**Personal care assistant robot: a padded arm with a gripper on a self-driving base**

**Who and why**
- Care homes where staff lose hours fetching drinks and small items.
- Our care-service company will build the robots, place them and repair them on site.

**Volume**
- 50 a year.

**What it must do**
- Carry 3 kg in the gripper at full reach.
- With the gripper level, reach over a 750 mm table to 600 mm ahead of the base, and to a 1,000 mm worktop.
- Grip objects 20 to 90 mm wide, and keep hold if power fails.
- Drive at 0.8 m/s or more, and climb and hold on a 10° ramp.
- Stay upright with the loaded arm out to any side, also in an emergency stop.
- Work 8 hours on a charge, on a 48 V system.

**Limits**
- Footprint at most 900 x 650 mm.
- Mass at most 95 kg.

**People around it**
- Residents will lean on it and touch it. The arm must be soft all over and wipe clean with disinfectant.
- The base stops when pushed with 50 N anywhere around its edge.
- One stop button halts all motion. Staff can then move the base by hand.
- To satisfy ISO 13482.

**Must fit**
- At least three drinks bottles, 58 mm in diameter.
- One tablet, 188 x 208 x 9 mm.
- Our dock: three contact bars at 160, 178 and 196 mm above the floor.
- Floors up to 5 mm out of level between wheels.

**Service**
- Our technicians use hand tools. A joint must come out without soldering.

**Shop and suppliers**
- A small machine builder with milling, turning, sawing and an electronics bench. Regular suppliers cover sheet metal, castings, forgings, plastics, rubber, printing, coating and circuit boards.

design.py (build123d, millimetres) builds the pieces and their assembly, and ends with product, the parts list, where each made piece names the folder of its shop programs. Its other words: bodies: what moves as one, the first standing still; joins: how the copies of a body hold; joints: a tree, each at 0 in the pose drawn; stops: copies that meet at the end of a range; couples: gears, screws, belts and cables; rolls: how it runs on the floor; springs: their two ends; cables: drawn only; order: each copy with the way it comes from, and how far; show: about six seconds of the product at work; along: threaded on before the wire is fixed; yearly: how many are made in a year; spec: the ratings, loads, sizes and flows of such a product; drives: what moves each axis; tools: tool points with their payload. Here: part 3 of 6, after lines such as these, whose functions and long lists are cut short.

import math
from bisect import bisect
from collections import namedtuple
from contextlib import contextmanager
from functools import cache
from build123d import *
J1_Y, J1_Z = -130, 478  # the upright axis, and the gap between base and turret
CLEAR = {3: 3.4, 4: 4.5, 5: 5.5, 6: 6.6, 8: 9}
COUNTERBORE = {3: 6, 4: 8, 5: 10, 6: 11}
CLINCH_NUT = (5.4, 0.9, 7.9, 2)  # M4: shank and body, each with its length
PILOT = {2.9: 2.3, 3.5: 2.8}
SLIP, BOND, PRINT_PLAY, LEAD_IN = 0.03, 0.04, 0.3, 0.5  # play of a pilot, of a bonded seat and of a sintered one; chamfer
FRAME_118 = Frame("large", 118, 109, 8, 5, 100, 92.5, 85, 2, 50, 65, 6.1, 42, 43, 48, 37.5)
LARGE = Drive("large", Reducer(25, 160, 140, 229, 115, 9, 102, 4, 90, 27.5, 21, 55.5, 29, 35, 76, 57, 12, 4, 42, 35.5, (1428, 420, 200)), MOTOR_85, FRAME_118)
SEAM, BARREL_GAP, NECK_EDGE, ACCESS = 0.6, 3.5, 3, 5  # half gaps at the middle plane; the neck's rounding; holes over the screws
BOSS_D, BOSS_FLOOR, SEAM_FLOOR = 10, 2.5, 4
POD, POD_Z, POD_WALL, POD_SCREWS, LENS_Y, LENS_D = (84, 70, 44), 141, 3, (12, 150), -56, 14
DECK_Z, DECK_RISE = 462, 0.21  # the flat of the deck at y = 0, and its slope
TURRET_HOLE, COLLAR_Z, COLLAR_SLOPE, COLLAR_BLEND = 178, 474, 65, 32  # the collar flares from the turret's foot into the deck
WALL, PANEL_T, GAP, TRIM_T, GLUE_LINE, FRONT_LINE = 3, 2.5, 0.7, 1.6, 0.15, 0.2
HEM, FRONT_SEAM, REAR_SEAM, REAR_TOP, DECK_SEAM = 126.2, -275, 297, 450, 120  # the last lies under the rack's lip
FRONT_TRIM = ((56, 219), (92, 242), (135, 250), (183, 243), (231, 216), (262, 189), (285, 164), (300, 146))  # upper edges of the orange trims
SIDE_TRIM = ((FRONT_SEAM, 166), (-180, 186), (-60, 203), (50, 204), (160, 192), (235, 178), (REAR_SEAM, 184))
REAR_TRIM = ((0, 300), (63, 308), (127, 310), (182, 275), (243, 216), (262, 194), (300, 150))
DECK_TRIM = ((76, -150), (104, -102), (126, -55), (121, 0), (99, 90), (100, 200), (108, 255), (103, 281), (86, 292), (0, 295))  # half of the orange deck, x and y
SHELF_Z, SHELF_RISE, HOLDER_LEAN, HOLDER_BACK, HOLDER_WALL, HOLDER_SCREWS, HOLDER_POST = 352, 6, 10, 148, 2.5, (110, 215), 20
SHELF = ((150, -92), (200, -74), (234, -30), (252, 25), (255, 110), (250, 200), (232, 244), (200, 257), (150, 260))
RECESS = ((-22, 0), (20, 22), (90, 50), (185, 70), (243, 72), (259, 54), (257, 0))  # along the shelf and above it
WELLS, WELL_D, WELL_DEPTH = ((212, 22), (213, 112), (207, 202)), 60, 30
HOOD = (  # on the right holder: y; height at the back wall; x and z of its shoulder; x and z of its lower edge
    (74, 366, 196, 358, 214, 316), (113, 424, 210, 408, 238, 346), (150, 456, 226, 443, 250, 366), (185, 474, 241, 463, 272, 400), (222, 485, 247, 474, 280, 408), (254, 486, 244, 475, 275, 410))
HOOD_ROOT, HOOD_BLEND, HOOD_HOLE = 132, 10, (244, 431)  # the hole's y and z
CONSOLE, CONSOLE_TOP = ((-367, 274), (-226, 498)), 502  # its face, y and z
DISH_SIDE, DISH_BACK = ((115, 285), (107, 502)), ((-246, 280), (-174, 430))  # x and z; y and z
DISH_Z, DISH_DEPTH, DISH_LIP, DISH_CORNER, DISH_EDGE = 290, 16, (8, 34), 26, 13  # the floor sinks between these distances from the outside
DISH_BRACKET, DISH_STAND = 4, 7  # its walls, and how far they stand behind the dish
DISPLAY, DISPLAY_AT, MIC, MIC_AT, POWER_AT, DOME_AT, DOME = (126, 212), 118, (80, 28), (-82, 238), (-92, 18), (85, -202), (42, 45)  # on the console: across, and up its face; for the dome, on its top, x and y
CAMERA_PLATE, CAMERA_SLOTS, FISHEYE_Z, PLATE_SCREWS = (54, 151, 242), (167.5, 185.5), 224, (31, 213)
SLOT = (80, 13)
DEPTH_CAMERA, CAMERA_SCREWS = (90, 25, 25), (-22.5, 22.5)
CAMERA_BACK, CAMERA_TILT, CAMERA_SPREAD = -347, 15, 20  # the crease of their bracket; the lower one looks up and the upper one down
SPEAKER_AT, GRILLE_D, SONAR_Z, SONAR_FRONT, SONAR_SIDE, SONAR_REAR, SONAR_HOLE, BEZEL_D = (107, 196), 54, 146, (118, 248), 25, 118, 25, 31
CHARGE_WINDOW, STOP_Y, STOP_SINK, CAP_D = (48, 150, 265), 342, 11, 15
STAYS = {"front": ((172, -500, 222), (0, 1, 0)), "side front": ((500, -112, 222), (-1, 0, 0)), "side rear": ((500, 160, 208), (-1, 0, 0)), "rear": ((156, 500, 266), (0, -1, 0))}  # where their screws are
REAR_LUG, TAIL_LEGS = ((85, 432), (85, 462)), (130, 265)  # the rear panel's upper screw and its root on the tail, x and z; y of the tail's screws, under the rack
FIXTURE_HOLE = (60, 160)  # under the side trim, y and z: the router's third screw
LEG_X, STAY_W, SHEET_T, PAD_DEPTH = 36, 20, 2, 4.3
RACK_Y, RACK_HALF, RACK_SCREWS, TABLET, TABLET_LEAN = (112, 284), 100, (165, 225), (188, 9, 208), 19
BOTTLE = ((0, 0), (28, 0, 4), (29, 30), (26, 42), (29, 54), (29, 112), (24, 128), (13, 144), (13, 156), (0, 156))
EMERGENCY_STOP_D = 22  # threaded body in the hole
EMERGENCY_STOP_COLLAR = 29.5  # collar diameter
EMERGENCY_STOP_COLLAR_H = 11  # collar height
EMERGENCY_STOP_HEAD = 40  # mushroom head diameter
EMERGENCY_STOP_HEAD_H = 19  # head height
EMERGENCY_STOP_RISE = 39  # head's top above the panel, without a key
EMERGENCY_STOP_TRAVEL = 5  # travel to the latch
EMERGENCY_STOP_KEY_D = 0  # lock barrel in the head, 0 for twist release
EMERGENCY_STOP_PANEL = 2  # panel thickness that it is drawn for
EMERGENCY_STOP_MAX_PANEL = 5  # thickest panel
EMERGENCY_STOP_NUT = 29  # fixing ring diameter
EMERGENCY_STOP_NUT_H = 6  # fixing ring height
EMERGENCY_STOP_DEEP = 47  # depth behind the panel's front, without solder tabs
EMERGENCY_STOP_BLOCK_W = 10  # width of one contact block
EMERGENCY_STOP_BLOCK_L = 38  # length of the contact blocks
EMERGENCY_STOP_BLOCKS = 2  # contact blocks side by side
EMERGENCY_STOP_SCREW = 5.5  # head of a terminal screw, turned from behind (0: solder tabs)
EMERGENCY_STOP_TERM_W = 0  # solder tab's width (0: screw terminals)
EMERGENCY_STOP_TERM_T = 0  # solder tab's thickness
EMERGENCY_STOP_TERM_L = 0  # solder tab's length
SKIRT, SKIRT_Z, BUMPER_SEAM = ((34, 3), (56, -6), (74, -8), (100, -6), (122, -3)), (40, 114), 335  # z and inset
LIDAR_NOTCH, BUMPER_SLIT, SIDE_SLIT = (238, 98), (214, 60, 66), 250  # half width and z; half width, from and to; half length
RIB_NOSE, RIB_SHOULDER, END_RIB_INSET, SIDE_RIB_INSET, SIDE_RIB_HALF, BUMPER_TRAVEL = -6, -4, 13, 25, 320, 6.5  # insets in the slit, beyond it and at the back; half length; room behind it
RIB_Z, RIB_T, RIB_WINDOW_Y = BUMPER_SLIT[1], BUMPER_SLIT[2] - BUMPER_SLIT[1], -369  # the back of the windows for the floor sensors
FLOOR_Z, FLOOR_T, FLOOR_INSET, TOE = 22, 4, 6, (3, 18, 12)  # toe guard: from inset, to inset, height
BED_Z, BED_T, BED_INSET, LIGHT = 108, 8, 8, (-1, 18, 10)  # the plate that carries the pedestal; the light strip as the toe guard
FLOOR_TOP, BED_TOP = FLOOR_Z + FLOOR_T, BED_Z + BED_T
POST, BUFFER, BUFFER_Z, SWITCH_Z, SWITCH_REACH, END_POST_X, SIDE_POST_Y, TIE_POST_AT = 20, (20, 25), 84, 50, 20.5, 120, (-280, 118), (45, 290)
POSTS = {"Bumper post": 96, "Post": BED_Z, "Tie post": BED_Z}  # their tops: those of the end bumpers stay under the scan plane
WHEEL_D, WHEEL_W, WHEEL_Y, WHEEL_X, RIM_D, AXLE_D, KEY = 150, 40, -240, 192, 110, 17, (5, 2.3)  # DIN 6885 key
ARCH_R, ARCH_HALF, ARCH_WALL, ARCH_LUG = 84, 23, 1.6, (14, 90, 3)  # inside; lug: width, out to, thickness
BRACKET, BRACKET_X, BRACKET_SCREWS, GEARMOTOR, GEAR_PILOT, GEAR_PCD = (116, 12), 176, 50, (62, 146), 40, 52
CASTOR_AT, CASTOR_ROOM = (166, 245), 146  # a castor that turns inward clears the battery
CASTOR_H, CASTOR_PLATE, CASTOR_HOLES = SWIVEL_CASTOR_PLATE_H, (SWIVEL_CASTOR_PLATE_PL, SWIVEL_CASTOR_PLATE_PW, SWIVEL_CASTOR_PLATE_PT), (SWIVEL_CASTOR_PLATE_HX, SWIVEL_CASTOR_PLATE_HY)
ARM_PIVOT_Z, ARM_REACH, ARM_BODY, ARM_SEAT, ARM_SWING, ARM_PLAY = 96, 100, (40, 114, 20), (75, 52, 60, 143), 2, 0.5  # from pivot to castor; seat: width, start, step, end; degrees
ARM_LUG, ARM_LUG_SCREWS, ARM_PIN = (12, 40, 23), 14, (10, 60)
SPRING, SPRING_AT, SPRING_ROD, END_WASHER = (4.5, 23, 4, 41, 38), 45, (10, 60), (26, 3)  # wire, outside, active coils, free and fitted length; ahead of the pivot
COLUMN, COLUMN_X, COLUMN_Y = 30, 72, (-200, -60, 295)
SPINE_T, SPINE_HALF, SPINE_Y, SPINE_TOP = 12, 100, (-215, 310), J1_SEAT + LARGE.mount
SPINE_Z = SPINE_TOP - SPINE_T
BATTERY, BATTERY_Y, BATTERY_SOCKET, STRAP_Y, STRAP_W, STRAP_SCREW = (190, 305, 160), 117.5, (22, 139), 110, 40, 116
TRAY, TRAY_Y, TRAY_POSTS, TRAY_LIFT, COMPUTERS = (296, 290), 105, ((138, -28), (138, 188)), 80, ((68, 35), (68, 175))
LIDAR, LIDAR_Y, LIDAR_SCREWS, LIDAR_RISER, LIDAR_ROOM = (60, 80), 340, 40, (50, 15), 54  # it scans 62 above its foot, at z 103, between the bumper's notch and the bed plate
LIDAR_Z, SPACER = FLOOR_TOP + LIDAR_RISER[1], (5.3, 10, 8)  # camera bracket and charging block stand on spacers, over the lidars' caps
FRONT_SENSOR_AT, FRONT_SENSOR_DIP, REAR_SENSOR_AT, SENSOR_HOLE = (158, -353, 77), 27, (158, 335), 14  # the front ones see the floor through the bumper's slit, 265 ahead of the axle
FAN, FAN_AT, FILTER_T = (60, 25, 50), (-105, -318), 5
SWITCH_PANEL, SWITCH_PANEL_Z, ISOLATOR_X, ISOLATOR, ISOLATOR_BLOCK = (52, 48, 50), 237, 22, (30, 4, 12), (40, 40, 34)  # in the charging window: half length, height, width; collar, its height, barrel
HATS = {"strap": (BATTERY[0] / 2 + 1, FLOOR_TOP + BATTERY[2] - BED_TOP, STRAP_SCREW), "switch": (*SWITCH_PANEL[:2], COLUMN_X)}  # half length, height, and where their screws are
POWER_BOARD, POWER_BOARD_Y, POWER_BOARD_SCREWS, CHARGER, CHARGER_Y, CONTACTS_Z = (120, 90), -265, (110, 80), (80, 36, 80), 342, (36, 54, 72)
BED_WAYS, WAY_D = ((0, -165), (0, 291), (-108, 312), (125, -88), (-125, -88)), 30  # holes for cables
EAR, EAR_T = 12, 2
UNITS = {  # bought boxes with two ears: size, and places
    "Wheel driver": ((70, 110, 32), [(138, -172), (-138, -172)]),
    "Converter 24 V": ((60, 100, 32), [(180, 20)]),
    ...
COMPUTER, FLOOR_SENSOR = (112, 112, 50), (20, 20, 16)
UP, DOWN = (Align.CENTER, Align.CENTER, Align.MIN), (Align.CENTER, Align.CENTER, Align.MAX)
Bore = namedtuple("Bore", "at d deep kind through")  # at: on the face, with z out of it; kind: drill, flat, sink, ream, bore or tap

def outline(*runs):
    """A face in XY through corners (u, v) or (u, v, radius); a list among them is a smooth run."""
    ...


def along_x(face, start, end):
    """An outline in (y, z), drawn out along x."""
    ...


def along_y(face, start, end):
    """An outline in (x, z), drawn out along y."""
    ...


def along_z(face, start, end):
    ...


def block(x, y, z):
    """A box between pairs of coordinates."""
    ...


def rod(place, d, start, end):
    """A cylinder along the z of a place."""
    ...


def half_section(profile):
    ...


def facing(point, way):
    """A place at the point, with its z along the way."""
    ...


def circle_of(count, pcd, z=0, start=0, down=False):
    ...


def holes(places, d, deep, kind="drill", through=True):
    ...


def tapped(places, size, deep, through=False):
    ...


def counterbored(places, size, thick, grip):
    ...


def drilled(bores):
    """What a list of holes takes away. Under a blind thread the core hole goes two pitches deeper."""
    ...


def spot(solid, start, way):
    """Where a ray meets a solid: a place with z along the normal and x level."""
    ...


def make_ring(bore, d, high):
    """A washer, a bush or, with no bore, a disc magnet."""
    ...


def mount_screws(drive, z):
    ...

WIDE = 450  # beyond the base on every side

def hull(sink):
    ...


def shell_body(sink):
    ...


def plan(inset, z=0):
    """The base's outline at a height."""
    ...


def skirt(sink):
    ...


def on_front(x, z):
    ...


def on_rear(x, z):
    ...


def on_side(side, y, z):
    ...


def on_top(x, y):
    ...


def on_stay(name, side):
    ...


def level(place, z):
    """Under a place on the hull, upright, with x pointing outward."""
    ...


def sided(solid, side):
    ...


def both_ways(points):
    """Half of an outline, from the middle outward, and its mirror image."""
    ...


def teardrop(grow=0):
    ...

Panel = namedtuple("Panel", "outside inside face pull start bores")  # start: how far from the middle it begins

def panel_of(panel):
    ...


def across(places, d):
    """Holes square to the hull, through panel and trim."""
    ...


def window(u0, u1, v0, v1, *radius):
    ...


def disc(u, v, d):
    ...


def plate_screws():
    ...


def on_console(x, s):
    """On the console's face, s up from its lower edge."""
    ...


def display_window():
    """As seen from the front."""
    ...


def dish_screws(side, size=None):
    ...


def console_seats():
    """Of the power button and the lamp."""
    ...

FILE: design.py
def shell_windows():
    """What the router cuts out, by the side that it comes from."""
    front = [display_window(), window(-46, 46, CAMERA_SLOTS[0] - 10, CAMERA_SLOTS[1] + 18, 5)] + [disc(side * (SPEAKER_AT[0] - 0.5), SPEAKER_AT[1] - 0.5, GRILLE_D + 4) for side in (1, -1)]
    return {"+Z": [disc(0, J1_Y, TURRET_HOLE)], "-Y": front, "+X": [teardrop(GAP)], "-X": [teardrop(GAP)]}


def shell_holes():
    bores = across([on_front(side * x, SONAR_Z) for x in SONAR_FRONT for side in (1, -1)] + [on_side(side, SONAR_SIDE, SONAR_Z) for side in (1, -1)], SONAR_HOLE)
    bores += across([on_stay(name, side) for name in list(STAYS)[:3] for side in (1, -1)] + [on_side(side, *FIXTURE_HOLE) for side in (1, -1)] + rack_screws(0), CLEAR[4])
    bores += across(plate_screws(), CLEAR[3]) + across([on_front(0, FISHEYE_Z)], 14)
    bores += across(dish_screws(1, 3.5) + dish_screws(-1, 3.5), CLEAR[4]) + across(dish_screws(1, 2.9) + dish_screws(-1, 2.9), CLEAR[3])
    return bores + across(console_seats(), 16.5) + across([on_console(*MIC_AT)], CLEAR[6]) + across([on_console(MIC_AT[0], MIC_AT[1] - 18)], 8)


def make_shell():
    """One skin from hem to turret, with console and dishes."""
    windows = shell_windows()
    with BuildPart() as shell:
        add(shell_body(0))
        add(block((-WIDE, WIDE), (-WIDE, REAR_SEAM), (HEM, 600)), mode=Mode.INTERSECT)
        add(shell_body(PANEL_T), mode=Mode.SUBTRACT)
        add([along_z(face, DISH_Z, 600) for face in windows["+Z"]] + [along_y(face, -WIDE, CONSOLE[1][0]) for face in windows["-Y"]], mode=Mode.SUBTRACT)
        add([along_x(face, side * SPINE_HALF, side * WIDE) for face in windows["+X"] for side in (1, -1)], mode=Mode.SUBTRACT)
        add(drilled(shell_holes()), mode=Mode.SUBTRACT)
    return shell.part


def make_side_trim(side, rear):  # two lengths that butt at the sonar
    face = outline((FRONT_SEAM, HEM), (REAR_SEAM, HEM), list(SIDE_TRIM[::-1])) & window(*((SONAR_SIDE + 0.05, WIDE) if rear else (-WIDE, SONAR_SIDE - 0.05)), 0, WIDE)
    return sided(panel_of(Panel(hull(-GLUE_LINE - TRIM_T), hull(-FRONT_LINE), face.face(), "+X", 0, across([on_side(1, SONAR_SIDE, SONAR_Z)], SONAR_HOLE))), side)


def charge_window():
    half, low, high = CHARGE_WINDOW
    return window(-half, half, low, high, 8)


def rear_panel():
    screws = [p for side in (1, -1) for p in (on_stay("rear", side), on_rear(side * REAR_LUG[0][0], REAR_LUG[0][1]))]
    bores = across([on_rear(side * SONAR_REAR, SONAR_Z) for side in (1, -1)], SONAR_HOLE) + across(screws, CLEAR[4])
    return Panel(hull(0), hull(PANEL_T), window(-WIDE, WIDE, HEM, REAR_TOP) - charge_window(), "+Y", REAR_SEAM + GAP, bores)


def make_rear_panel():
    return panel_of(rear_panel())


def bumper_slit(half):
    return window(-half, half, RIB_Z - GLUE_LINE, RIB_Z + RIB_T + GLUE_LINE, 2.9)


def end_bumper():
    (half, notch), (low, high) = LIDAR_NOTCH, SKIRT_Z
    face = outline((-WIDE, low), (WIDE, low), (WIDE, high), (half, high), (half, notch, 4), (-half, notch, 4), (-half, high), (-WIDE, high)) - bumper_slit(BUMPER_SLIT[0])
    return Panel(skirt(0), skirt(PANEL_T), face, "-Y", BUMPER_SEAM + 1.5, [])


def make_end_bumper():
    return panel_of(end_bumper())


def side_bumper():
    return Panel(skirt(0), skirt(PANEL_T), window(1.5 - BUMPER_SEAM, BUMPER_SEAM - 1.5, *SKIRT_Z) - bumper_slit(SIDE_SLIT), "+X", 0, [])


def make_side_bumper():
    return panel_of(side_bumper())


def rib_band(back, nose, whole):
    """A band that follows the skin: it stands in the slit within the first window, and ends with the second."""
    with BuildSketch() as band:
        add(Face(plan(RIB_NOSE)) & nose)
        add(Face(plan(RIB_SHOULDER)))
        add(Face(plan(back)), mode=Mode.SUBTRACT)
        add(whole, mode=Mode.INTERSECT)
    return band.sketch


def bumper_room(long, wide):
    """What a rib leaves free round a fixed part."""
    x, y = long / 2 + BUMPER_TRAVEL, wide / 2 + BUMPER_TRAVEL
    return window(-x, x, -y, y, BUMPER_TRAVEL)


def make_end_bumper_rib():
    half, x = BUMPER_SLIT[0] - RIB_T, FRONT_SENSOR_AT[0]
    with BuildPart() as rib:
        with BuildSketch():
            add(rib_band(END_RIB_INSET, window(-half, half, -WIDE, 0), window(-WIDE, WIDE, -WIDE, -BUMPER_SEAM - BUMPER_TRAVEL)))
            with Locations((0, -LIDAR_Y)):
                add(bumper_room(LIDAR[0], LIDAR[0]), mode=Mode.SUBTRACT)
            with Locations((x, 0), (-x, 0)):
                add(window(-SENSOR_HOLE / 2, SENSOR_HOLE / 2, -WIDE, RIB_WINDOW_Y, RIB_T / 2), mode=Mode.SUBTRACT)
        extrude(amount=RIB_T, dir=(0, 0, 1))
    return rib.part


def make_side_bumper_rib():
    half = SIDE_SLIT - RIB_T
    with BuildPart() as rib:
        with BuildSketch():
            add(rib_band(SIDE_RIB_INSET, window(0, WIDE, -half, half), window(0, WIDE, -SIDE_RIB_HALF, SIDE_RIB_HALF)))
            with Locations(*(Pos(0, 0, -FLOOR_TOP) * place for place in post_places()[4:6])):
                add(bumper_room(POST, POST), mode=Mode.SUBTRACT)
            with Locations((WHEEL_X + WHEEL_W / 2, WHEEL_Y)):
                add(bumper_room(WHEEL_W, WHEEL_D), mode=Mode.SUBTRACT)
        extrude(amount=RIB_T, dir=(0, 0, 1))
    return rib.part


# ---- sintered covers
def camera_plate_outline(grow=0):
    half, low, high = CAMERA_PLATE
    return outline((-half - grow, low - grow, 9), (half + grow, low - grow, 9), (half + grow, high + grow, 46), (-half - grow, high + grow, 46))


def make_front_trim(side):
    face = outline((0.2, HEM), (FRONT_TRIM[-1][0], HEM), list(FRONT_TRIM[::-1]), (CAMERA_PLATE[0] - 12, CAMERA_PLATE[1] + 30), (0.2, CAMERA_PLATE[1] + 30)) - camera_plate_outline(0.5)
    with BuildPart() as trim:
        add(hull(-GLUE_LINE - TRIM_T))
        add(along_y(face, -WIDE, FRONT_SEAM - GAP), mode=Mode.INTERSECT)
        add(hull(-FRONT_LINE), mode=Mode.SUBTRACT)
        add(drilled(across([on_front(x, SONAR_Z) for x in SONAR_FRONT], SONAR_HOLE) + across([on_front(*SPEAKER_AT)], GRILLE_D + PRINT_PLAY) + across([on_stay("front", 1)], CAP_D + PRINT_PLAY)), mode=Mode.SUBTRACT)
    return sided(trim.part, side)


def make_rear_trim(side):
    face = (outline((0, HEM), (REAR_TRIM[-1][0], HEM), list(REAR_TRIM[::-1])) - charge_window()) & window(0.2, WIDE, 0, WIDE)
    with BuildPart() as trim:
        add(hull(-GLUE_LINE - TRIM_T))
        add(along_y(face.face(), REAR_SEAM + GAP, WIDE), mode=Mode.INTERSECT)
        add(hull(-GLUE_LINE), mode=Mode.SUBTRACT)
        add(drilled(across([on_rear(SONAR_REAR, SONAR_Z)], SONAR_HOLE) + across([on_stay("rear", 1)], 9)), mode=Mode.SUBTRACT)
    return sided(trim.part, side)


def make_camera_plate():
    with BuildPart() as plate:
        add(hull(-4))
        add(along_y(camera_plate_outline(), -WIDE, 0), mode=Mode.INTERSECT)
        add(hull(-1.5 * FRONT_LINE), mode=Mode.SUBTRACT)
        add([along_y(window(-SLOT[0] / 2, SLOT[0] / 2, z - SLOT[1] / 2, z + SLOT[1] / 2, SLOT[1] / 2 - 0.1), -WIDE, 0) for z in CAMERA_SLOTS], mode=Mode.SUBTRACT)
        add([rod(on_front(0, FISHEYE_Z), LENS_D - 2 + PRINT_PLAY, -2, 6)] + [rod(p, CLEAR[3], -2, 6) for p in plate_screws()], mode=Mode.SUBTRACT)
        add([rod(p, COUNTERBORE[3], 2, 6) for p in plate_screws()], mode=Mode.SUBTRACT)
    return plate.part


def make_sonar_bezel():
    bore, shank = (21 + PRINT_PLAY) / 2, (SONAR_HOLE - PRINT_PLAY) / 2
    with BuildPart() as bezel:
        revolve(half_section([(bore, -7), (shank, -7, 0.5), (shank, 0), (BEZEL_D / 2, 0), (BEZEL_D / 2, 1.8, 0.8), (bore, 1.8)]), Axis.Z)
    return bezel.part


def make_sonar():
    with BuildPart() as sonar:
        revolve(half_section([(0, -22), (10.5, -22, 1), (10.5, 1.4, 0.4), (8.5, 1.4), (8.5, 0.6), (0, 0.6)]), Axis.Z)
    return sonar.part


def make_grille():
    seat = (50 + PRINT_PLAY) / 2
    with BuildPart() as grille:
        revolve(half_section([(0, 0.9), (23, 0.9), (23, -3), (seat, -3), (seat, -7), (GRILLE_D / 2, -7), (GRILLE_D / 2, 2.4, 0.8), (0, 2.4)]), Axis.Z)
        with HexLocations(2.3, 9, 9) as grid:
            spots = [p for p in grid.locations if p.position.length < 19]
        with Locations(*spots):
            Hole(1.1)
    return grille.part


def make_speaker():
    with BuildPart() as speaker:
        revolve(half_section([(0, -16), (14, -16, 0.5), (14, -9), (20, -9), (23, -2), (25, -2), (25, 0), (22, 0), (9, -6), (0, -4.5)]), Axis.Z)
    return speaker.part


def make_screw_cap():
    """Its stem is pushed into the socket of an M4 button screw; a fingernail lifts it."""
    with BuildPart() as cap:
        revolve(half_section([(4.5, 0.3), (CAP_D / 2, 0.3), (CAP_D / 2, 2.4), (5, 3.6), (0, 4), (0, 2.8), (4.5, 2.5)]), Axis.Z)
        with BuildSketch(Plane.XY.offset(3)):
            RegularPolygon(1.26, 6, major_radius=False)
        extrude(amount=-2)
    return cap.part


def lug(screw, root):
    """A pad behind a panel's screw, on an arm from the tail's wall."""
    a, b = (screw * Pos(0, 0, -10)).position, (root * Pos(0, 0, -10)).position
    return rod(screw, BOSS_D + 1, -16, -PAD_DEPTH).fuse(rod(root, BOSS_D + 1, -16, -1.5), rod(facing(a, b - a), 8, 0, (b - a).length))


def tail_lugs():
    return [tuple(on_rear(side * x, z) for x, z in REAR_LUG) for side in (1, -1)]


def tail_legs():
    return [Pos(side * LEG_X, y, SPINE_TOP) for y in TAIL_LEGS for side in (1, -1)]


DECK_SLOPE = math.degrees(math.atan(DECK_RISE))


def on_deck(x, y, lift=0):
    return Pos(x, y, DECK_Z + DECK_RISE * y) * Rot(DECK_SLOPE, 0, 0) * Pos(0, 0, lift)


def rack_screws(lift):
    return [on_deck(side * LEG_X, y, lift) for y in RACK_SCREWS for side in (1, -1)]


def stop_place():
    return on_top(0, STOP_Y) * Pos(0, 0, -STOP_SINK)


def make_tail():
    """The crest behind the deck, with the stop button's seat; two bearers run forward from it, and carry deck and rack."""
    under = lambda y, by: (y, DECK_Z + DECK_RISE * y - by)
    front, back = TAIL_LEGS
    web = outline((front, SPINE_TOP + 6), under(front + 25, 8), under(REAR_SEAM + 4, 8), under(REAR_SEAM + 4, 1.5), under(REAR_SEAM + 26, 2), (back + 25, SPINE_TOP + 50), (back, SPINE_TOP + 6))
    with BuildPart() as tail:
        add(hull(0))
        add(block((-WIDE, WIDE), (REAR_SEAM + GAP, WIDE), (REAR_TOP + GAP, 600)), mode=Mode.INTERSECT)
        add(hull(WALL), mode=Mode.SUBTRACT)
        add([along_x(web, side * LEG_X - 2, side * LEG_X + 2) for side in (1, -1)] + [rod(p, 14, 0, 16) for p in tail_legs()])
        add([block((-LEG_X, LEG_X), (y - 2, y + 2), (SPINE_TOP + 40, under(y, 16)[1])) for y in RACK_SCREWS] + [rod(p, BOSS_D, -18, 0) for p in rack_screws(-PANEL_T - FRONT_LINE)])
        add([lug(*pair) for pair in tail_lugs()] + [rod(stop_place(), 37, -EMERGENCY_STOP_MAX_PANEL, STOP_SINK - 2)])
        add([rod(p, PILOT[3.5], -16, 1) for p in rack_screws(0)] + [rod(stop_place(), 22.3, -20, 1)], mode=Mode.SUBTRACT)
        add(rod(stop_place(), EMERGENCY_STOP_COLLAR + 1, 0, 2 * STOP_SINK), mode=Mode.SUBTRACT)  # the collar is sunk
        add([rod(p, CLEAR[4], -1, 6) for p in tail_legs()] + [rod(screw, PILOT[3.5], -17, 0) for screw, _ in tail_lugs()], mode=Mode.SUBTRACT)
        add([rod(p, COUNTERBORE[4] + 1, 4, 120) for p in tail_legs()], mode=Mode.SUBTRACT)
    return tail.part


def make_deck_trim(rear):
    ends = (DECK_SEAM + 0.1, REAR_SEAM) if rear else (J1_Y - 10, DECK_SEAM - 0.1)
    with BuildPart() as trim:
        add(shell_body(-GLUE_LINE - TRIM_T))
        add(along_z(outline(both_ways(DECK_TRIM[::-1])), 415, 600) & block((-WIDE, WIDE), ends, (0, 590)), mode=Mode.INTERSECT)
        add(shell_body(-FRONT_LINE), mode=Mode.SUBTRACT)
        add([rod(p, CLEAR[4], -1, 4) for p in rack_screws(0)] if rear else rod(Pos(0, J1_Y, 0), TURRET_HOLE + 3, DISH_Z, 600), mode=Mode.SUBTRACT)
    return trim.part


def make_rack():
    (front, back), floor, lift = RACK_Y, 3, GLUE_LINE + TRIM_T + 1
    top = lambda y, z: (y, DECK_Z + DECK_RISE * y + z)
    cheek = outline(top(front, 3), top(back, 3), (*top(back - 4, 80), 6), (*top(back - 44, 88), 6), (*top(back - 62, 56), 20), (*top(front + 40, 44), 20), (*top(front + 4, 46), 8))
    with BuildPart() as rack:
        with Locations(on_deck(0, (front + back) / 2, lift)):
            Box(2 * RACK_HALF - 8, back - front, floor, align=UP)
        add([along_x(cheek, side * (RACK_HALF - 5), side * RACK_HALF) for side in (1, -1)])
        with Locations(on_deck(0, front + 6, lift)):
            Box(2 * RACK_HALF - 8, 5, 34, align=UP)
        with Locations(tablet_place() * Pos(0, 0, -13)):
            with Locations((0, TABLET[1] / 2 + 2, 0)):
                Box(2 * RACK_HALF - 8, 4, 82, align=UP)  # the tablet leans on this
            with Locations((0, -1, 1)):
                Box(2 * RACK_HALF - 8, TABLET[1] + 7, 22, align=UP)
        with Locations(tablet_place() * Pos(0, -0.15, 0)):
            Box(TABLET[0] + 1, TABLET[1] + 0.3, 100, align=UP, mode=Mode.SUBTRACT)
        with Locations(on_deck(0, (front + back) / 2, lift)):
            Box(2 * RACK_HALF + 2, 2 * (back - front), 30, align=DOWN, mode=Mode.SUBTRACT)
        shoulder = outline(top(RACK_SCREWS[1] - 20, 0), top(back + 5, 0), top(back + 5, 14), top(RACK_SCREWS[1] - 20, 6.5))
        add([along_x(shoulder, side * (RACK_HALF - 30), side * WIDE) for side in (1, -1)], mode=Mode.SUBTRACT)  # the deck rises under its rear corners
        add([rod(p, BOSS_D, -0.95, 1) for p in rack_screws(lift)])  # feet
        add([rod(p, CLEAR[4], -2, 6) for p in rack_screws(lift)], mode=Mode.SUBTRACT)
    return rack.part


def tablet_place():
    return Pos(0, 246, DECK_Z + DECK_RISE * 246 + 15) * Rot(-TABLET_LEAN, 0, 0)


def make_tablet():
    with BuildPart() as tablet:
        Box(*TABLET, align=UP)
        fillet(tablet.edges().filter_by(Axis.Y), 8)
        with Locations((0, -TABLET[1] / 2, TABLET[2] / 2)):
            Box(TABLET[0] - 16, 0.8, TABLET[2] - 20, mode=Mode.SUBTRACT)
    return tablet.part


SHELF_PLACE = Pos(0, 0, SHELF_Z) * Rot(SHELF_RISE, 0, 0)


def well_place(k):
    return Pos((SHELF_PLACE * Pos(*WELLS[k])).position) * Rot(0, HOLDER_LEAN, 0)


def holder_screws(side):
    return [facing((side * SPINE_HALF, y, SPINE_Z + SPINE_T / 2), (side, 0, 0)) for y in HOLDER_SCREWS]


def holder_bulge(sink):
    edge = [(x - sink * (x > SHELF[0][0]), y + sink * (-1 if y > 220 else y < 0)) for x, y in SHELF]
    with BuildPart() as bulge:
        extrude(SHELF_PLACE * Pos(0, 0, -sink) * outline(edge), 150, dir=(-math.sin(math.radians(HOLDER_LEAN)), 0, -math.cos(math.radians(HOLDER_LEAN))))
        fillet(bulge.faces().filter_by(GeomType.PLANE).sort_by(Axis.Z)[-1].edges().sort_by(SortBy.LENGTH)[-1], 9 - sink)
    return bulge.part


def holder_recess(grow):
    middle = Vector(140, 25)
    edge = [tuple(Vector(p) + (Vector(p) - middle).normalized() * grow * Vector(1, 1).length)[:2] if p[1] else (p[0] + math.copysign(3 * grow, p[0]), -grow) for p in RECESS]
    return along_x(outline(edge), HOLDER_BACK - grow, WIDE).moved(SHELF_PLACE)


def hood(sink):
    """The right holder's attachment: one wedge that rises from the shelf behind the well, and stands out at its rear."""
    def section(inset, y, top, x0, z0, x1, z1):
        radius = HOOD_BLEND + 3 - inset
        face = outline((HOOD_ROOT, z1 - 14 + inset), (x1 - 1.6 * inset, z1 + inset, radius), (x0 - 0.6 * inset, z0 - 1.3 * inset, radius), (HOOD_ROOT, top - 1.3 * inset))
        return (Plane.XZ.offset(-y) * face).outer_wire()

    (end, *last), radius = HOOD[-1], HOOD_BLEND - sink
    heel = [section(HOOD_BLEND - radius * math.cos(turn), end + radius * math.sin(turn), *last) for turn in (k * math.pi / 8 for k in range(4))]
    with BuildPart() as body:
        add(Solid.make_loft([section(sink, *row) for row in HOOD]))
        add(Solid.make_loft(heel))
    return body.part


def make_holder(side):
    wells, screws = [well_place(k) for k in range(3 if side > 0 else 1)], holder_screws(1)
    with BuildPart() as void:
        add(hull(WALL))
        add(holder_bulge(HOLDER_WALL) & along_x(teardrop(-HOLDER_WALL), 100, WIDE))
        add(holder_recess(HOLDER_WALL), mode=Mode.SUBTRACT)
        if side < 0:
            add(hood(HOLDER_WALL))
        add([rod(p, WELL_D + 2 * HOLDER_WALL, -WELL_DEPTH - HOLDER_WALL, 40) for p in wells], mode=Mode.SUBTRACT)
    with BuildPart() as holder:
        add(hull(0))
        add(holder_bulge(0))
        add(holder_recess(0), mode=Mode.SUBTRACT)
        add(along_x(teardrop(), 110, WIDE), mode=Mode.INTERSECT)
        if side < 0:
            add(hood(0) - (hull(-GAP) - along_x(teardrop(-1), 100, WIDE)))  # its roof laps over the shell
        add(void.part, mode=Mode.SUBTRACT)
        add([rod(p, WELL_D, -WELL_DEPTH, 100) for p in wells], mode=Mode.SUBTRACT)
        add([rod(p, HOLDER_POST, 0, HOLDER_BACK - SPINE_HALF - 1) for p in screws] + [block((HOLDER_BACK - 3, HOLDER_BACK - 0.5), (HOLDER_SCREWS[0] - 30, HOLDER_SCREWS[1] + 13), (SPINE_Z - 6, SPINE_TOP + 6))])
        add([rod(p, CLEAR[4], -1, 6) for p in screws], mode=Mode.SUBTRACT)
        add([rod(p, COUNTERBORE[4], 4, 200) for p in screws] + [rod(facing((HOOD[-1][4], *HOOD_HOLE), (1, 0, 0)), ACCESS, -22, 5)] * (side < 0), mode=Mode.SUBTRACT)
    return sided(holder.part, side)

def make_bottle():
    with BuildPart() as bottle:
        revolve(half_section(list(BOTTLE)), Axis.Z)
    return bottle.part


def make_bottle_cap():
    with BuildPart() as cap:
        revolve(half_section([(13.03, -10), (16, -10), (16, 8, 2), (0, 8), (0, 0), (13.03, 0)]), Axis.Z)
    return cap.part


def dish_bracket_screws(side):
    return [facing((side * SPINE_HALF, COLUMN_Y[0] + 6, SPINE_Z + SPINE_T / 2), (side, 0, 0)), facing((side * (COLUMN_X + COLUMN / 2), COLUMN_Y[0], 310), (side, 0, 0))]


def make_dish_bracket(side):  # a corner of three walls behind the dish, which ties the console to spine and column
    (y0, z0), (y1, z1) = DISH_BACK
    slope, floor, flank = (y1 - y0) / (z1 - z0), DISH_Z - DISH_DEPTH - DISH_STAND, SPINE_HALF + DISH_BRACKET
    behind = lambda z, by: (y0 + (z - z0) * slope + by * math.hypot(1, slope), z)
    foot, top, mounts = floor - DISH_BRACKET, 416, dish_bracket_screws(1)
    back = along_x(outline(*(behind(z, by) for z, by in ((foot, DISH_STAND), (foot, DISH_STAND + DISH_BRACKET), (top, DISH_STAND + DISH_BRACKET), (top, DISH_STAND)))), SPINE_HALF, WIDE)
    with BuildPart() as bracket:
        add(back & along_y(outline((SPINE_HALF, foot), (180, foot), (180, 308), (142, 398), (SPINE_HALF, top)), -WIDE, 0))
        add(along_x(outline((-308, foot), behind(foot, DISH_STAND + DISH_BRACKET), (-190, 300), behind(top, DISH_STAND + DISH_BRACKET), (-256, top), (-308, 326)), SPINE_HALF, flank))
        add(block((SPINE_HALF, 174), (-308, behind(foot, DISH_STAND + DISH_BRACKET)[0]), (foot, floor)))
        add([rod(p, BOSS_D + 3, 0, flank - p.position.X) for p in mounts[1:]])
        for size in PILOT:
            add([rod(p, 2 * size + 1.5, -13, -PANEL_T - 2 * FRONT_LINE) for p in dish_screws(1, size)])
            add([rod(p, PILOT[size], -15, 0) for p in dish_screws(1, size)], mode=Mode.SUBTRACT)
        add([rod(p, CLEAR[4], -1, 6) for p in mounts] + [rod(p, COUNTERBORE[4] + 0.6, 4, 20) for p in mounts[1:]], mode=Mode.SUBTRACT)
    return sided(bracket.part, side)


def make_display():
    glass = PANEL_T + FRONT_LINE
    with BuildPart() as display:
        Box(*DISPLAY, glass, align=DOWN)
        fillet(display.edges().filter_by(Axis.Z), 4)
        with Locations((0, 1, -glass)):
            Box(DISPLAY[0] + 12, DISPLAY[1] + 10, 8, align=DOWN)
            with Locations((0, -40, -8)):
                Box(80, 60, 11 - glass, align=DOWN)  # its controller
    return display.part


def make_microphone():
    d, high = MIC
    with BuildPart() as mic:
        Cylinder(d / 2, high, align=UP)
        fillet(mic.edges().group_by(Axis.Z)[-1], 9)
        chamfer(mic.edges().group_by(Axis.Z)[0], 2.5)
        with BuildSketch(Plane.XY.offset(high)):
            Circle(0.37 * d)
            Circle(0.35 * d, mode=Mode.SUBTRACT)
        extrude(amount=-0.8, mode=Mode.SUBTRACT)
        with Locations((-d / 2 - 4, 0, 11)):
            Box(20, 14, 12)  # angled plug
        add(rod(Pos(), 6, 0, 9), mode=Mode.SUBTRACT)
    return mic.part


def make_panel_lamp(d, high):
    """A button for a 16 mm hole."""
    with BuildPart() as lamp:
        Cylinder(d / 2, high, align=UP)
        fillet(lamp.edges().group_by(Axis.Z)[-1], min(0.48 * d, 0.45 * high))
        Cylinder(8, 20, align=DOWN)
    return lamp.part


def make_dome_lamp():
    d, high = DOME
    with BuildPart() as lamp:
        with BuildSketch(Plane.XZ):
            Ellipse(d / 2, high)
            Rectangle(d, high, align=(Align.MIN, Align.MIN), mode=Mode.INTERSECT)
        revolve(axis=Axis.Z)
        Cylinder(8, 20, align=DOWN)
    return lamp.part


def make_emergency_stop_body():
    with BuildPart() as body:
        Cylinder(EMERGENCY_STOP_COLLAR / 2, EMERGENCY_STOP_COLLAR_H, align=(Align.CENTER, Align.CENTER, Align.MIN))
        fillet(body.edges().group_by(Axis.Z)[-1], 1.2)
        Cylinder(EMERGENCY_STOP_D / 2, EMERGENCY_STOP_MAX_PANEL + EMERGENCY_STOP_NUT_H + 2, rotation=(180, 0, 0), align=(Align.CENTER, Align.CENTER, Align.MIN))
        with Locations((0, 0, EMERGENCY_STOP_COLLAR_H)):
            Cylinder(0.41 * EMERGENCY_STOP_D + 0.15, 2 * EMERGENCY_STOP_TRAVEL + 2, mode=Mode.SUBTRACT)  # the head's stem slides here
    return body.part


def make_emergency_stop_head():
    with BuildPart() as head:
        with Locations((0, 0, EMERGENCY_STOP_RISE - EMERGENCY_STOP_HEAD_H / 2)):
            Cylinder(EMERGENCY_STOP_HEAD / 2, EMERGENCY_STOP_HEAD_H)
        fillet(head.edges().group_by(Axis.Z)[-1], 0.5 * EMERGENCY_STOP_HEAD_H)
        chamfer(head.edges().group_by(Axis.Z)[0], 1)
        with Locations((0, 0, EMERGENCY_STOP_COLLAR_H - 0.8)):
            Cylinder(0.41 * EMERGENCY_STOP_D, EMERGENCY_STOP_RISE - EMERGENCY_STOP_COLLAR_H - 2, align=(Align.CENTER, Align.CENTER, Align.MIN))
        if EMERGENCY_STOP_KEY_D:
            with Locations((0, 0, EMERGENCY_STOP_RISE - 1)):
                Cylinder(EMERGENCY_STOP_KEY_D / 2, 5, align=(Align.CENTER, Align.CENTER, Align.MIN))
            with Locations((0, 0, EMERGENCY_STOP_RISE + 4)):
                Box(2, 0.55 * EMERGENCY_STOP_KEY_D, 6, mode=Mode.SUBTRACT)  # keyway
        else:
            with BuildSketch(Plane.XY.offset(EMERGENCY_STOP_RISE)):  # arrows that show the way to turn
                for a in (0, 120, 240):
                    SlotArc(CenterArc((0, 0), 0.19 * EMERGENCY_STOP_HEAD, a, 60), 0.035 * EMERGENCY_STOP_HEAD)
                    with Locations(Location((0.19 * EMERGENCY_STOP_HEAD * math.cos(math.radians(a)), 0.19 * EMERGENCY_STOP_HEAD * math.sin(math.radians(a)), 0), (0, 0, a + 30))):
                        RegularPolygon(0.07 * EMERGENCY_STOP_HEAD, 3)
            extrude(amount=-0.7, mode=Mode.SUBTRACT)
    return head.part


def make_emergency_stop_nut():
    with BuildPart() as nut:
        with Locations((0, 0, -EMERGENCY_STOP_PANEL - EMERGENCY_STOP_NUT_H / 2)):
            Cylinder(EMERGENCY_STOP_NUT / 2, EMERGENCY_STOP_NUT_H)
            with PolarLocations(EMERGENCY_STOP_NUT / 2, 12):
                Cylinder(0.05 * EMERGENCY_STOP_NUT, EMERGENCY_STOP_NUT_H, mode=Mode.SUBTRACT)
            Cylinder(EMERGENCY_STOP_D / 2, EMERGENCY_STOP_NUT_H, mode=Mode.SUBTRACT)
    return nut.part


def make_emergency_stop_contacts():
    top = -EMERGENCY_STOP_MAX_PANEL - EMERGENCY_STOP_NUT_H - 2
    with BuildPart() as contacts:
        with Locations((0, 0, top - 3)):
            Box(EMERGENCY_STOP_COLLAR, EMERGENCY_STOP_COLLAR, 6)  # coupling on the body's end
        fillet(contacts.edges().filter_by(Axis.Z), 2)
        with Locations((0, 0, (top - 6 - EMERGENCY_STOP_DEEP) / 2)):
            with GridLocations(EMERGENCY_STOP_BLOCK_W, 0, EMERGENCY_STOP_BLOCKS, 1):
                Box(EMERGENCY_STOP_BLOCK_W - 0.3, EMERGENCY_STOP_BLOCK_L, EMERGENCY_STOP_DEEP + top - 6)
        if EMERGENCY_STOP_SCREW:
            with GridLocations(EMERGENCY_STOP_BLOCK_W, EMERGENCY_STOP_BLOCK_L, EMERGENCY_STOP_BLOCKS, 2):
                with Locations((0, 0, 8 - EMERGENCY_STOP_DEEP)):
                    Box(4.5, 12, 4.5, mode=Mode.SUBTRACT)  # the wire goes in at the block's end
            with GridLocations(EMERGENCY_STOP_BLOCK_W, EMERGENCY_STOP_BLOCK_L - 10, EMERGENCY_STOP_BLOCKS, 2):
                with Locations((0, 0, -EMERGENCY_STOP_DEEP)):
                    Cylinder(EMERGENCY_STOP_SCREW / 2 + 0.5, 6, mode=Mode.SUBTRACT)
                with Locations((0, 0, 2.2 - EMERGENCY_STOP_DEEP)):
                    Cylinder(EMERGENCY_STOP_SCREW / 2, 2.4)  # terminal screw, sunk
                with Locations((0, 0, 1 - EMERGENCY_STOP_DEEP)):
                    Box(EMERGENCY_STOP_SCREW, 1, 1.6, mode=Mode.SUBTRACT)
        else:
            with Locations((0, 0, -EMERGENCY_STOP_DEEP - EMERGENCY_STOP_TERM_L / 2)):
                with GridLocations(EMERGENCY_STOP_BLOCK_W, EMERGENCY_STOP_BLOCK_L - 1.6 * EMERGENCY_STOP_TERM_W, EMERGENCY_STOP_BLOCKS, 2):
                    Box(EMERGENCY_STOP_TERM_W, EMERGENCY_STOP_TERM_T, EMERGENCY_STOP_TERM_L)
    return contacts.part


# ================================================================ chassis
@cache
def post_places():
    """Upright, on the floor plate, with x toward the bumper."""
    spots = [spot(skirt(PANEL_T), (side * END_POST_X, end * 500, BUFFER_Z), (0, -end, 0)) for end in (-1, 1) for side in (1, -1)]
    spots += [spot(skirt(PANEL_T), (side * 500, y, BUFFER_Z), (-side, 0, 0)) for side in (1, -1) for y in SIDE_POST_Y]
    return [level(p, FLOOR_TOP) * Pos(0.4 - BUFFER[1] - POST / 2, 0, 0) for p in spots]


def tie_post_places():
    return [Pos(side * TIE_POST_AT[0], TIE_POST_AT[1], FLOOR_TOP) for side in (1, -1)]


def post_holes(name):
    ends = tapped([Pos(0, 0, BED_Z - FLOOR_TOP)] * (POSTS[name] == BED_Z) + [Rot(180, 0, 0)], 6, 14)
    across = [Bore(facing((POST / 2, 0, z - FLOOR_TOP), (1, 0, 0)), size, POST, "tap", True) for z, size in ((BUFFER_Z, 6), (SWITCH_Z, 8))]
    return ends + across * (name != "Tie post")


def make_post(name):
    with BuildPart() as post:
        Box(POST, POST, POSTS[name] - FLOOR_TOP, align=UP)
        add(drilled(post_holes(name)), mode=Mode.SUBTRACT)
    return post.part


def column_holes(name):
    sides = {"Front column": [(dish_bracket_screws(1)[1].position.Z, 4)], "Rear column": [(SWITCH_PANEL_Z, 5)]}.get(name, [])
    return tapped([Pos(0, 0, SPINE_Z - BED_TOP), Rot(180, 0, 0)], 8, 20) + [Bore(facing((COLUMN / 2, 0, z - BED_TOP), (1, 0, 0)), size, 10, "tap", False) for z, size in sides]


def make_column(name):
    with BuildPart() as column:
        Box(COLUMN, COLUMN, SPINE_Z - BED_TOP, align=UP)
        add(drilled(column_holes(name)), mode=Mode.SUBTRACT)
    return column.part


def column_places(z):
    """The side holes look outward, and those of the last two to the rear."""
    return [Pos(side * COLUMN_X, y, z) * Rot(0, 0, 90 - 90 * side * (y < COLUMN_Y[-1])) for y in COLUMN_Y for side in (1, -1)]


def ear_places(size, z=0):
    return [Pos(side * (size[0] + EAR + 1) / 2, 0, z) for side in (1, -1)]


def front_sensor_places():
    x, y, z = FRONT_SENSOR_AT
    return [Pos(side * x, y, z) * Rot(FRONT_SENSOR_DIP - 90, 0, 0) for side in (1, -1)]


def rear_sensor_places():
    return [Pos(side * REAR_SENSOR_AT[0], REAR_SENSOR_AT[1], FLOOR_TOP) for side in (1, -1)]


def bracket_screws(z):
    return [Pos(side * (BRACKET_X + BRACKET[1] / 2), WHEEL_Y + end * BRACKET_SCREWS, z) for side in (1, -1) for end in (1, -1)]


def lidar_screws(end):
    return [Pos(side * LIDAR_SCREWS / 2, end * LIDAR_Y, FLOOR_TOP) for side in (1, -1)]


def riser_holes():
    return holes([Pos(side * LIDAR_SCREWS / 2, 0, LIDAR_RISER[1]) for side in (1, -1)], CLEAR[4], LIDAR_RISER[1])


def make_lidar_riser():
    with BuildPart() as riser:
        Box(LIDAR_RISER[0], *LIDAR_RISER, align=UP)
        add(drilled(riser_holes()), mode=Mode.SUBTRACT)
    return riser.part


def castor_place(side):
    return Pos(side * CASTOR_AT[0], CASTOR_AT[1], CASTOR_H) * Rot(0, 0, -90)


def castor_screws(z):
    return [Pos(a * CASTOR_HOLES[0] / 2, b * CASTOR_HOLES[1] / 2, z) for a in (1, -1) for b in (1, -1)]


def arm_place(side):
    """On a castor arm's pivot."""
    return Pos(side * CASTOR_AT[0], CASTOR_AT[1] - ARM_REACH, ARM_PIVOT_Z)


def arm_holes():
    wide, _, high = ARM_BODY
    castor = [arm_place(1).inverse() * castor_place(1) * p for p in castor_screws(ARM_PIVOT_Z + high / 2 - CASTOR_H)]
    return holes(castor, CLEAR[8], high) + holes([Pos(0, -SPRING_AT, high / 2)], SPRING_ROD[0] + 2, high) + holes([facing((wide / 2, 0, 0), (1, 0, 0))], ARM_PIN[0] + 2, wide, "ream")


def make_castor_arm():
    (wide, long, high), (seat, start, step, end) = ARM_BODY, ARM_SEAT
    edge = [(wide / 2, -long / 2, 4), (wide / 2, start, 8.5), (seat / 2, start, 4), (seat / 2, end, 8)]
    with BuildPart() as arm:
        extrude(Plane.XY.offset(-high / 2) * outline(*edge, *((-x, y, radius) for x, y, radius in edge[::-1])), high, dir=(0, 0, 1))
        add(block((-seat, seat), (step, end), (-high, CASTOR_H - ARM_PIVOT_Z)), mode=Mode.SUBTRACT)
        add(drilled(arm_holes()), mode=Mode.SUBTRACT)
    return arm.part


def lug_places(side):
    """At the feet of an arm's two lugs."""
    return [Pos(0, 0, BED_Z - ARM_LUG[2] - ARM_PIVOT_Z) * arm_place(side) * Pos(k * ((ARM_BODY[0] + ARM_LUG[0]) / 2 + ARM_PLAY), 0, 0) for k in (1, -1)]


def lug_screws():
    return [Pos(0, end * ARM_LUG_SCREWS, 0) * Rot(180, 0, 0) for end in (1, -1)]


def lug_holes():
    thick, _, high = ARM_LUG
    return holes(lug_screws(), CLEAR[5], high) + holes([facing((thick / 2, 0, ARM_PIVOT_Z + high - BED_Z), (1, 0, 0))], ARM_PIN[0], thick, "ream")


def make_castor_lug():
    with BuildPart() as bearer:
        Box(*ARM_LUG, align=UP)
        add(drilled(lug_holes()), mode=Mode.SUBTRACT)
    return bearer.part


def make_castor_spring():
    wire, outside, *_, fitted = SPRING
    return make_ring(outside - 2 * wire, outside, fitted)


def spring_place(side):
    """At the foot of its rod."""
    return Pos(0, -SPRING_AT, BED_Z - SPRING_ROD[1] - ARM_PIVOT_Z) * arm_place(side)


def arch_place(side):
    return Pos(side * (WHEEL_X + WHEEL_W / 2), WHEEL_Y, BED_TOP)


def arch_screws(z):
    return [Pos(0, end * (ARCH_LUG[1] - 6), z) for end in (1, -1)]


def make_wheel_arch():  # it shuts the tyre out of the electrics' bay
    (wide, out, thick), axle = ARCH_LUG, facing((0, 0, WHEEL_D / 2 - BED_TOP), (1, 0, 0))
    with BuildPart() as hood:
        add(rod(axle, 2 * (ARCH_R + ARCH_WALL), -ARCH_HALF - ARCH_WALL, ARCH_HALF + ARCH_WALL))
        split(bisect_by=Plane.XY)
        Box(wide, 2 * out, thick, align=UP)
        add(rod(axle, 2 * ARCH_R, -ARCH_HALF, ARCH_HALF), mode=Mode.SUBTRACT)
        add(drilled(holes(arch_screws(thick), CLEAR[4], thick)), mode=Mode.SUBTRACT)
    return hood.part


def wheel_window(side, long):
    middle = arch_place(side).position.X
    return window(middle - ARCH_HALF, middle + ARCH_HALF, WHEEL_Y - long / 2, WHEEL_Y + long / 2, 5)


def arm_window(side):
    (x, y, _), half = arm_place(side).position, ARM_SEAT[0] / 2 + 3
    return window(x - half, x + half, y + ARM_BODY[1] / 2, y + ARM_SEAT[-1] + 3, 5)


def floor_outline():
    return Face(plan(FLOOR_INSET)).cut(*(wheel_window(side, 128) for side in (1, -1)), *(disc(side * CASTOR_AT[0], CASTOR_AT[1], CASTOR_ROOM) for side in (1, -1)))


def floor_holes():
    bores = holes(post_places() + tie_post_places() + bracket_screws(FLOOR_TOP), CLEAR[6], FLOOR_T) + holes(lidar_screws(1) + lidar_screws(-1), CLEAR[4], FLOOR_T)
    feet = [place * p * Pos(0, 0, -SHEET_T) for place in sheet_places("sensor") for p in sheet_screws("sensor")]
    return bores + holes(rear_sensor_places(), SENSOR_HOLE, FLOOR_T) + tapped(feet + [p * ear for p in rear_sensor_places() for ear in ear_places(FLOOR_SENSOR)], 4, FLOOR_T, True)


def make_floor_plate():
    with BuildPart() as plate:
        extrude(Plane.XY.offset(FLOOR_Z) * floor_outline(), FLOOR_T, dir=(0, 0, 1))
        add(drilled(floor_holes()), mode=Mode.SUBTRACT)
    return plate.part


def bed_outline():
    battery = window(-BATTERY[0] / 2 - 1, BATTERY[0] / 2 + 1, BATTERY_Y - BATTERY[1] / 2 - 1, BATTERY_Y + BATTERY[1] / 2 + 1, 4)
    pairs = [face for side in (1, -1) for face in (wheel_window(side, 146), arm_window(side), disc(0, side * LIDAR_Y, LIDAR_ROOM))]
    return Face(plan(BED_INSET)).cut(battery, *pairs, disc(*FAN_AT, FAN[0] - 4), *(disc(*p, WAY_D) for p in BED_WAYS))


def tray_posts(z):
    return [Pos(side * x, y, z) for x, y in TRAY_POSTS for side in (1, -1)]


def power_board_posts(z):
    return [Pos(a * POWER_BOARD_SCREWS[0] / 2, POWER_BOARD_Y + b * POWER_BOARD_SCREWS[1] / 2, z) for a in (1, -1) for b in (1, -1)]


def fan_screws(z):
    return [Pos(FAN_AT[0] + k * FAN[2] / 2, FAN_AT[1] + k * FAN[2] / 2, z) for k in (1, -1)]


def sheet_screws(name):
    """Through the feet of a bent piece, in its own frame."""
    if name in HATS:
        return [Pos(side * HATS[name][2], 0, SHEET_T) for side in (1, -1)]
    heel = bent_line(name)[1][0]
    if name in STAYS:
        return [Pos(heel - x, 0, SHEET_T) for x in (16, 30)]
    back, half = (30, 36) if name == "camera" else (16, 14)
    return [Pos(heel - back, side * half, SHEET_T) for side in (-1, 1)]


def sheet_places(name):
    if name in STAYS:
        return [level(on_stay(name, side), BED_TOP) for side in (1, -1)]
    if name == "sensor":
        return [Pos(p.position.X, p.position.Y, FLOOR_TOP) * Rot(0, 0, -90) for p in front_sensor_places()]
    return [{"strap": Pos(0, STRAP_Y, BED_TOP), "camera": Pos(0, CAMERA_BACK, BED_TOP + SPACER[2]) * Rot(0, 0, -90),
             "switch": Pos(0, COLUMN_Y[-1] + COLUMN / 2, SWITCH_PANEL_Z) * Rot(-90, 0, 0)}[name]]


def switch_place(side):
    """On the switch panel: the main switch on the left, the release button on the right."""
    return sheet_places("switch")[0] * Pos(side * ISOLATOR_X, 0, SWITCH_PANEL[1] + SHEET_T)


def bed_holes():
    top = lambda places: [Pos(p.position.X, p.position.Y, BED_TOP) for p in places]
    ears = [Pos(*at) * ear for size, places in (*UNITS.values(), (CHARGER, [(0, CHARGER_Y)])) for at in places for ear in ear_places(size)]
    feet = [place * p for name in (*STAYS, "strap", "camera") for place in sheet_places(name) for p in sheet_screws(name)]
    arches, lugs = [arch_place(side) * p for side in (1, -1) for p in arch_screws(0)], [place * p for side in (1, -1) for place in lug_places(side) for p in lug_screws()]
    bores = holes(top(post_places()[4:] + tie_post_places() + bracket_screws(0)), CLEAR[6], BED_T) + holes(top(column_places(0)[2:]), CLEAR[8], BED_T)
    bores += holes([p * Rot(180, 0, 0) for p in column_places(BED_Z)[:2]], CLEAR[8], BED_T, "sink")  # the gearmotors lie close to these
    bores += tapped(top(ears + fan_screws(0) + arches), 4, BED_T, True) + tapped(top(feet + tray_posts(0) + lugs), 5, BED_T, True)
    return bores + tapped(top([spring_place(side) for side in (1, -1)]), 6, BED_T, True) + tapped(power_board_posts(BED_TOP), 3, BED_T, True)


def make_bed_plate():
    with BuildPart() as plate:
        extrude(Plane.XY.offset(BED_Z) * bed_outline(), BED_T, dir=(0, 0, 1))
        add(drilled(bed_holes()), mode=Mode.SUBTRACT)
    return plate.part


def spine_outline():
    return window(-SPINE_HALF, SPINE_HALF, *SPINE_Y, 8).cut(*(window(*sorted((side * 52, side * 84)), *ends, 12) for side in (1, -1) for ends in ((-35, 92), (128, 268))), window(-20, 20, -45, 275, 15))


def spine_holes():
    bores = holes([Pos(0, J1_Y, SPINE_TOP)], FRAME_118.spigot + 0.1, SPINE_T, "bore") + holes(column_places(SPINE_TOP), CLEAR[8], SPINE_T)
    bores += holes([Pos(0, J1_Y, 0) * p * Rot(180, 0, 0) for p in mount_screws(LARGE, SPINE_TOP)], CLEAR[FRAME_118.screw], SPINE_T)
    edges = [p for side in (1, -1) for p in holder_screws(side) + dish_bracket_screws(side)[:1]]
    return bores + tapped(tail_legs(), 4, SPINE_T, True) + tapped(edges, 4, 9.5)


def make_spine():
    with BuildPart() as spine:
        extrude(Plane.XY.offset(SPINE_Z) * spine_outline(), SPINE_T, dir=(0, 0, 1))
        add(drilled(spine_holes()), mode=Mode.SUBTRACT)
    return spine.part


def computer_places(z):
    return [Pos(side * x, y, z) for x, y in COMPUTERS for side in (1, -1)]


def tray_outline():
    vents = [window(p.position.X - 40, p.position.X + 40, p.position.Y - 40, p.position.Y + 40, 10) for p in computer_places(0)]
    return window(-TRAY[0] / 2, TRAY[0] / 2, TRAY_Y - TRAY[1] / 2, TRAY_Y + TRAY[1] / 2, 8).cut(*vents)


def computer_screws(z):
    return [p * Rot(0, 0, 90) * ear for p in computer_places(z) for ear in ear_places(COMPUTER)]


def tray_holes():
    return holes(tray_posts(SHEET_T), CLEAR[5], SHEET_T) + holes(computer_screws(SHEET_T), CLINCH_NUT[0], SHEET_T)


def make_tray():
    with BuildPart() as tray:
        extrude(tray_outline(), SHEET_T, dir=(0, 0, 1))
        add(drilled(tray_holes()), mode=Mode.SUBTRACT)
    return tray.part


def band_outline(outer, inner):
    """A quarter of a band round the base."""
    return ((Face(plan(outer)) - Face(plan(inner))) & window(0.2, WIDE, 0.2, WIDE)).face()


def make_band(outer, inner, high):
    with BuildPart() as band:
        extrude(band_outline(outer, inner), high, dir=(0, 0, 1))
    return band.part


@cache
def bent_line(name):
    """The underside of a bent piece, x and z."""
    if name in HATS:
        half, high, screw = HATS[name]
        return [(-screw - 10, 0), (-half, 0), (-half, high), (half, high), (half, 0), (screw + 10, 0)]
    if name == "sensor":
        top = (sheet_places(name)[0].inverse() * front_sensor_places()[0] * Pos(0, -13, -SHEET_T)).position
        heel = top.X - top.Z * math.tan(math.radians(FRONT_SENSOR_DIP))
        return [(heel - 26, 0), (heel, 0), (top.X, top.Z)]
    if name == "camera":
        crease, ahead, up = sum(CAMERA_SLOTS) / 2 - BED_TOP - SPACER[2], math.sin(math.radians(CAMERA_TILT)), math.cos(math.radians(CAMERA_TILT))
        low, high = CAMERA_SPREAD + 18, CAMERA_SPREAD + 12
        return [(low * ahead - 42, 0), (low * ahead, 0), (low * ahead, crease - low * up), (0, crease), (high * ahead, crease + high * up)]
    screw = on_stay(name, 1)
    frame = level(screw, BED_TOP)
    low, high = ((frame.inverse() * screw * Pos(0, along, -PAD_DEPTH)).position for along in (-16, 10))
    rim = (frame.inverse() * spot(hull(0), (frame * Pos(200, 0, 6)).position, -Plane(frame).x_dir)).position.X
    heel = round(min(rim - 34, low.X - 8))
    return [(heel - 38, 0), (heel, 0), (low.X, low.Z), (high.X, high.Z)]


def depth_camera_places():
    return [Pos(0, CAMERA_BACK, sum(CAMERA_SLOTS) / 2) * Rot(90 + side * CAMERA_TILT, 0, 0) * Pos(0, side * CAMERA_SPREAD, 0) for side in (-1, 1)]


def bent_width(name):
    return {"strap": STRAP_W, "camera": 86, "sensor": 48, "switch": SWITCH_PANEL[2]}.get(name, STAY_W)


def bent_holes(name):
    bores, back = holes(sheet_screws(name), CLEAR[4 if name == "sensor" else 5], SHEET_T), sheet_places(name)[0].inverse()
    if name == "sensor":
        seat = back * front_sensor_places()[0]
        return bores + holes([seat], SENSOR_HOLE, SHEET_T) + holes([seat * ear for ear in ear_places(FLOOR_SENSOR)], CLINCH_NUT[0], SHEET_T)
    if name == "switch":
        return bores + holes([back * switch_place(side) for side in (1, -1)], 16 + PRINT_PLAY, SHEET_T)
    if name == "camera":  # two M3 at 45, as on the depth cameras
        return bores + holes([back * p * Pos(x, 0, 0) for p in depth_camera_places() for x in CAMERA_SCREWS], CLEAR[3], SHEET_T)
    return bores + (holes([back * on_stay(name, 1) * Pos(0, 0, -PAD_DEPTH)], CLINCH_NUT[0], SHEET_T) if name in STAYS else [])


def make_bent(name):
    line = [Vector(p) for p in bent_line(name)]
    ways = [(b - a).normalized() for a, b in zip(line, line[1:])]
    under, over = [], []
    for p, a, b in zip(line, ways[:1] + ways, ways + ways[-1:]):
        q, turn = p + Vector(-a.Y - b.Y, a.X + b.X) * (SHEET_T / (1 + a.dot(b))), a.cross(b).Z
        under.append((p.X, p.Y, *([SHEET_T * (1 + (turn > 0))] if turn else [])))
        over.append((q.X, q.Y, *([SHEET_T * (1 + (turn < 0))] if turn else [])))
    with BuildPart() as sheet:
        extrude(Plane.XZ * outline(*under, *over[::-1]), bent_width(name) / 2, both=True)
        add(drilled(bent_holes(name)), mode=Mode.SUBTRACT)
    return sheet.part


def gearmotor_screws(z):
    return circle_of(4, GEAR_PCD, z, 45)


def bracket_holes():
    """z = 0 is the motor's face, and y points up."""
    thick = BRACKET[1]
    edges = [facing((end * BRACKET_SCREWS, z - WHEEL_D / 2, thick / 2), (0, way, 0)) for end in (1, -1) for z, way in ((BED_Z, 1), (FLOOR_TOP, -1))]
    return holes([Pos(0, 0, thick)], GEAR_PILOT, thick, "bore") + counterbored(gearmotor_screws(thick), 5, thick, 7) + tapped(edges, 6, 14)


def make_wheel_bracket():
    with BuildPart() as bracket:
        extrude(window(-BRACKET[0] / 2, BRACKET[0] / 2, FLOOR_TOP - WHEEL_D / 2, BED_Z - WHEEL_D / 2, 3), BRACKET[1])
        add(drilled(bracket_holes()), mode=Mode.SUBTRACT)
    return bracket.part


HUB_Z = WHEEL_X - BRACKET_X


def make_gearmotor():
    d, long = GEARMOTOR
    with BuildPart() as motor:
        revolve(half_section([(0, -long), (d / 2 - 4, -long, 1), (d / 2 - 4, 28 - long), (d / 2 - 1, 28 - long), (d / 2 - 1, -52), (d / 2, -52), (d / 2, 0, 0.5), ((GEAR_PILOT - SLIP) / 2, 0),
                              ((GEAR_PILOT - SLIP) / 2, 5), (10.1, 5), (10.1, -10), (0, -10)]), Axis.Z)
        with Locations(*gearmotor_screws(0)):
            Hole(2.5, 10)
    return motor.part


def make_gearmotor_shaft():
    end = HUB_Z + WHEEL_W - 10.5
    with BuildPart() as shaft:
        revolve(half_section([(0, -9.8), (10, -9.8), (10, HUB_Z), (AXLE_D / 2 - 0.01, HUB_Z), (AXLE_D / 2 - 0.01, end, 0.5), (3, end), (3, end - 16), (0, end - 16)]), Axis.Z)
        add(block((AXLE_D / 2 - 2, AXLE_D / 2 + KEY[1] - 0.2), (0.01 - KEY[0] / 2, KEY[0] / 2 - 0.01), (HUB_Z + 3, end - 3)))
    return shaft.part
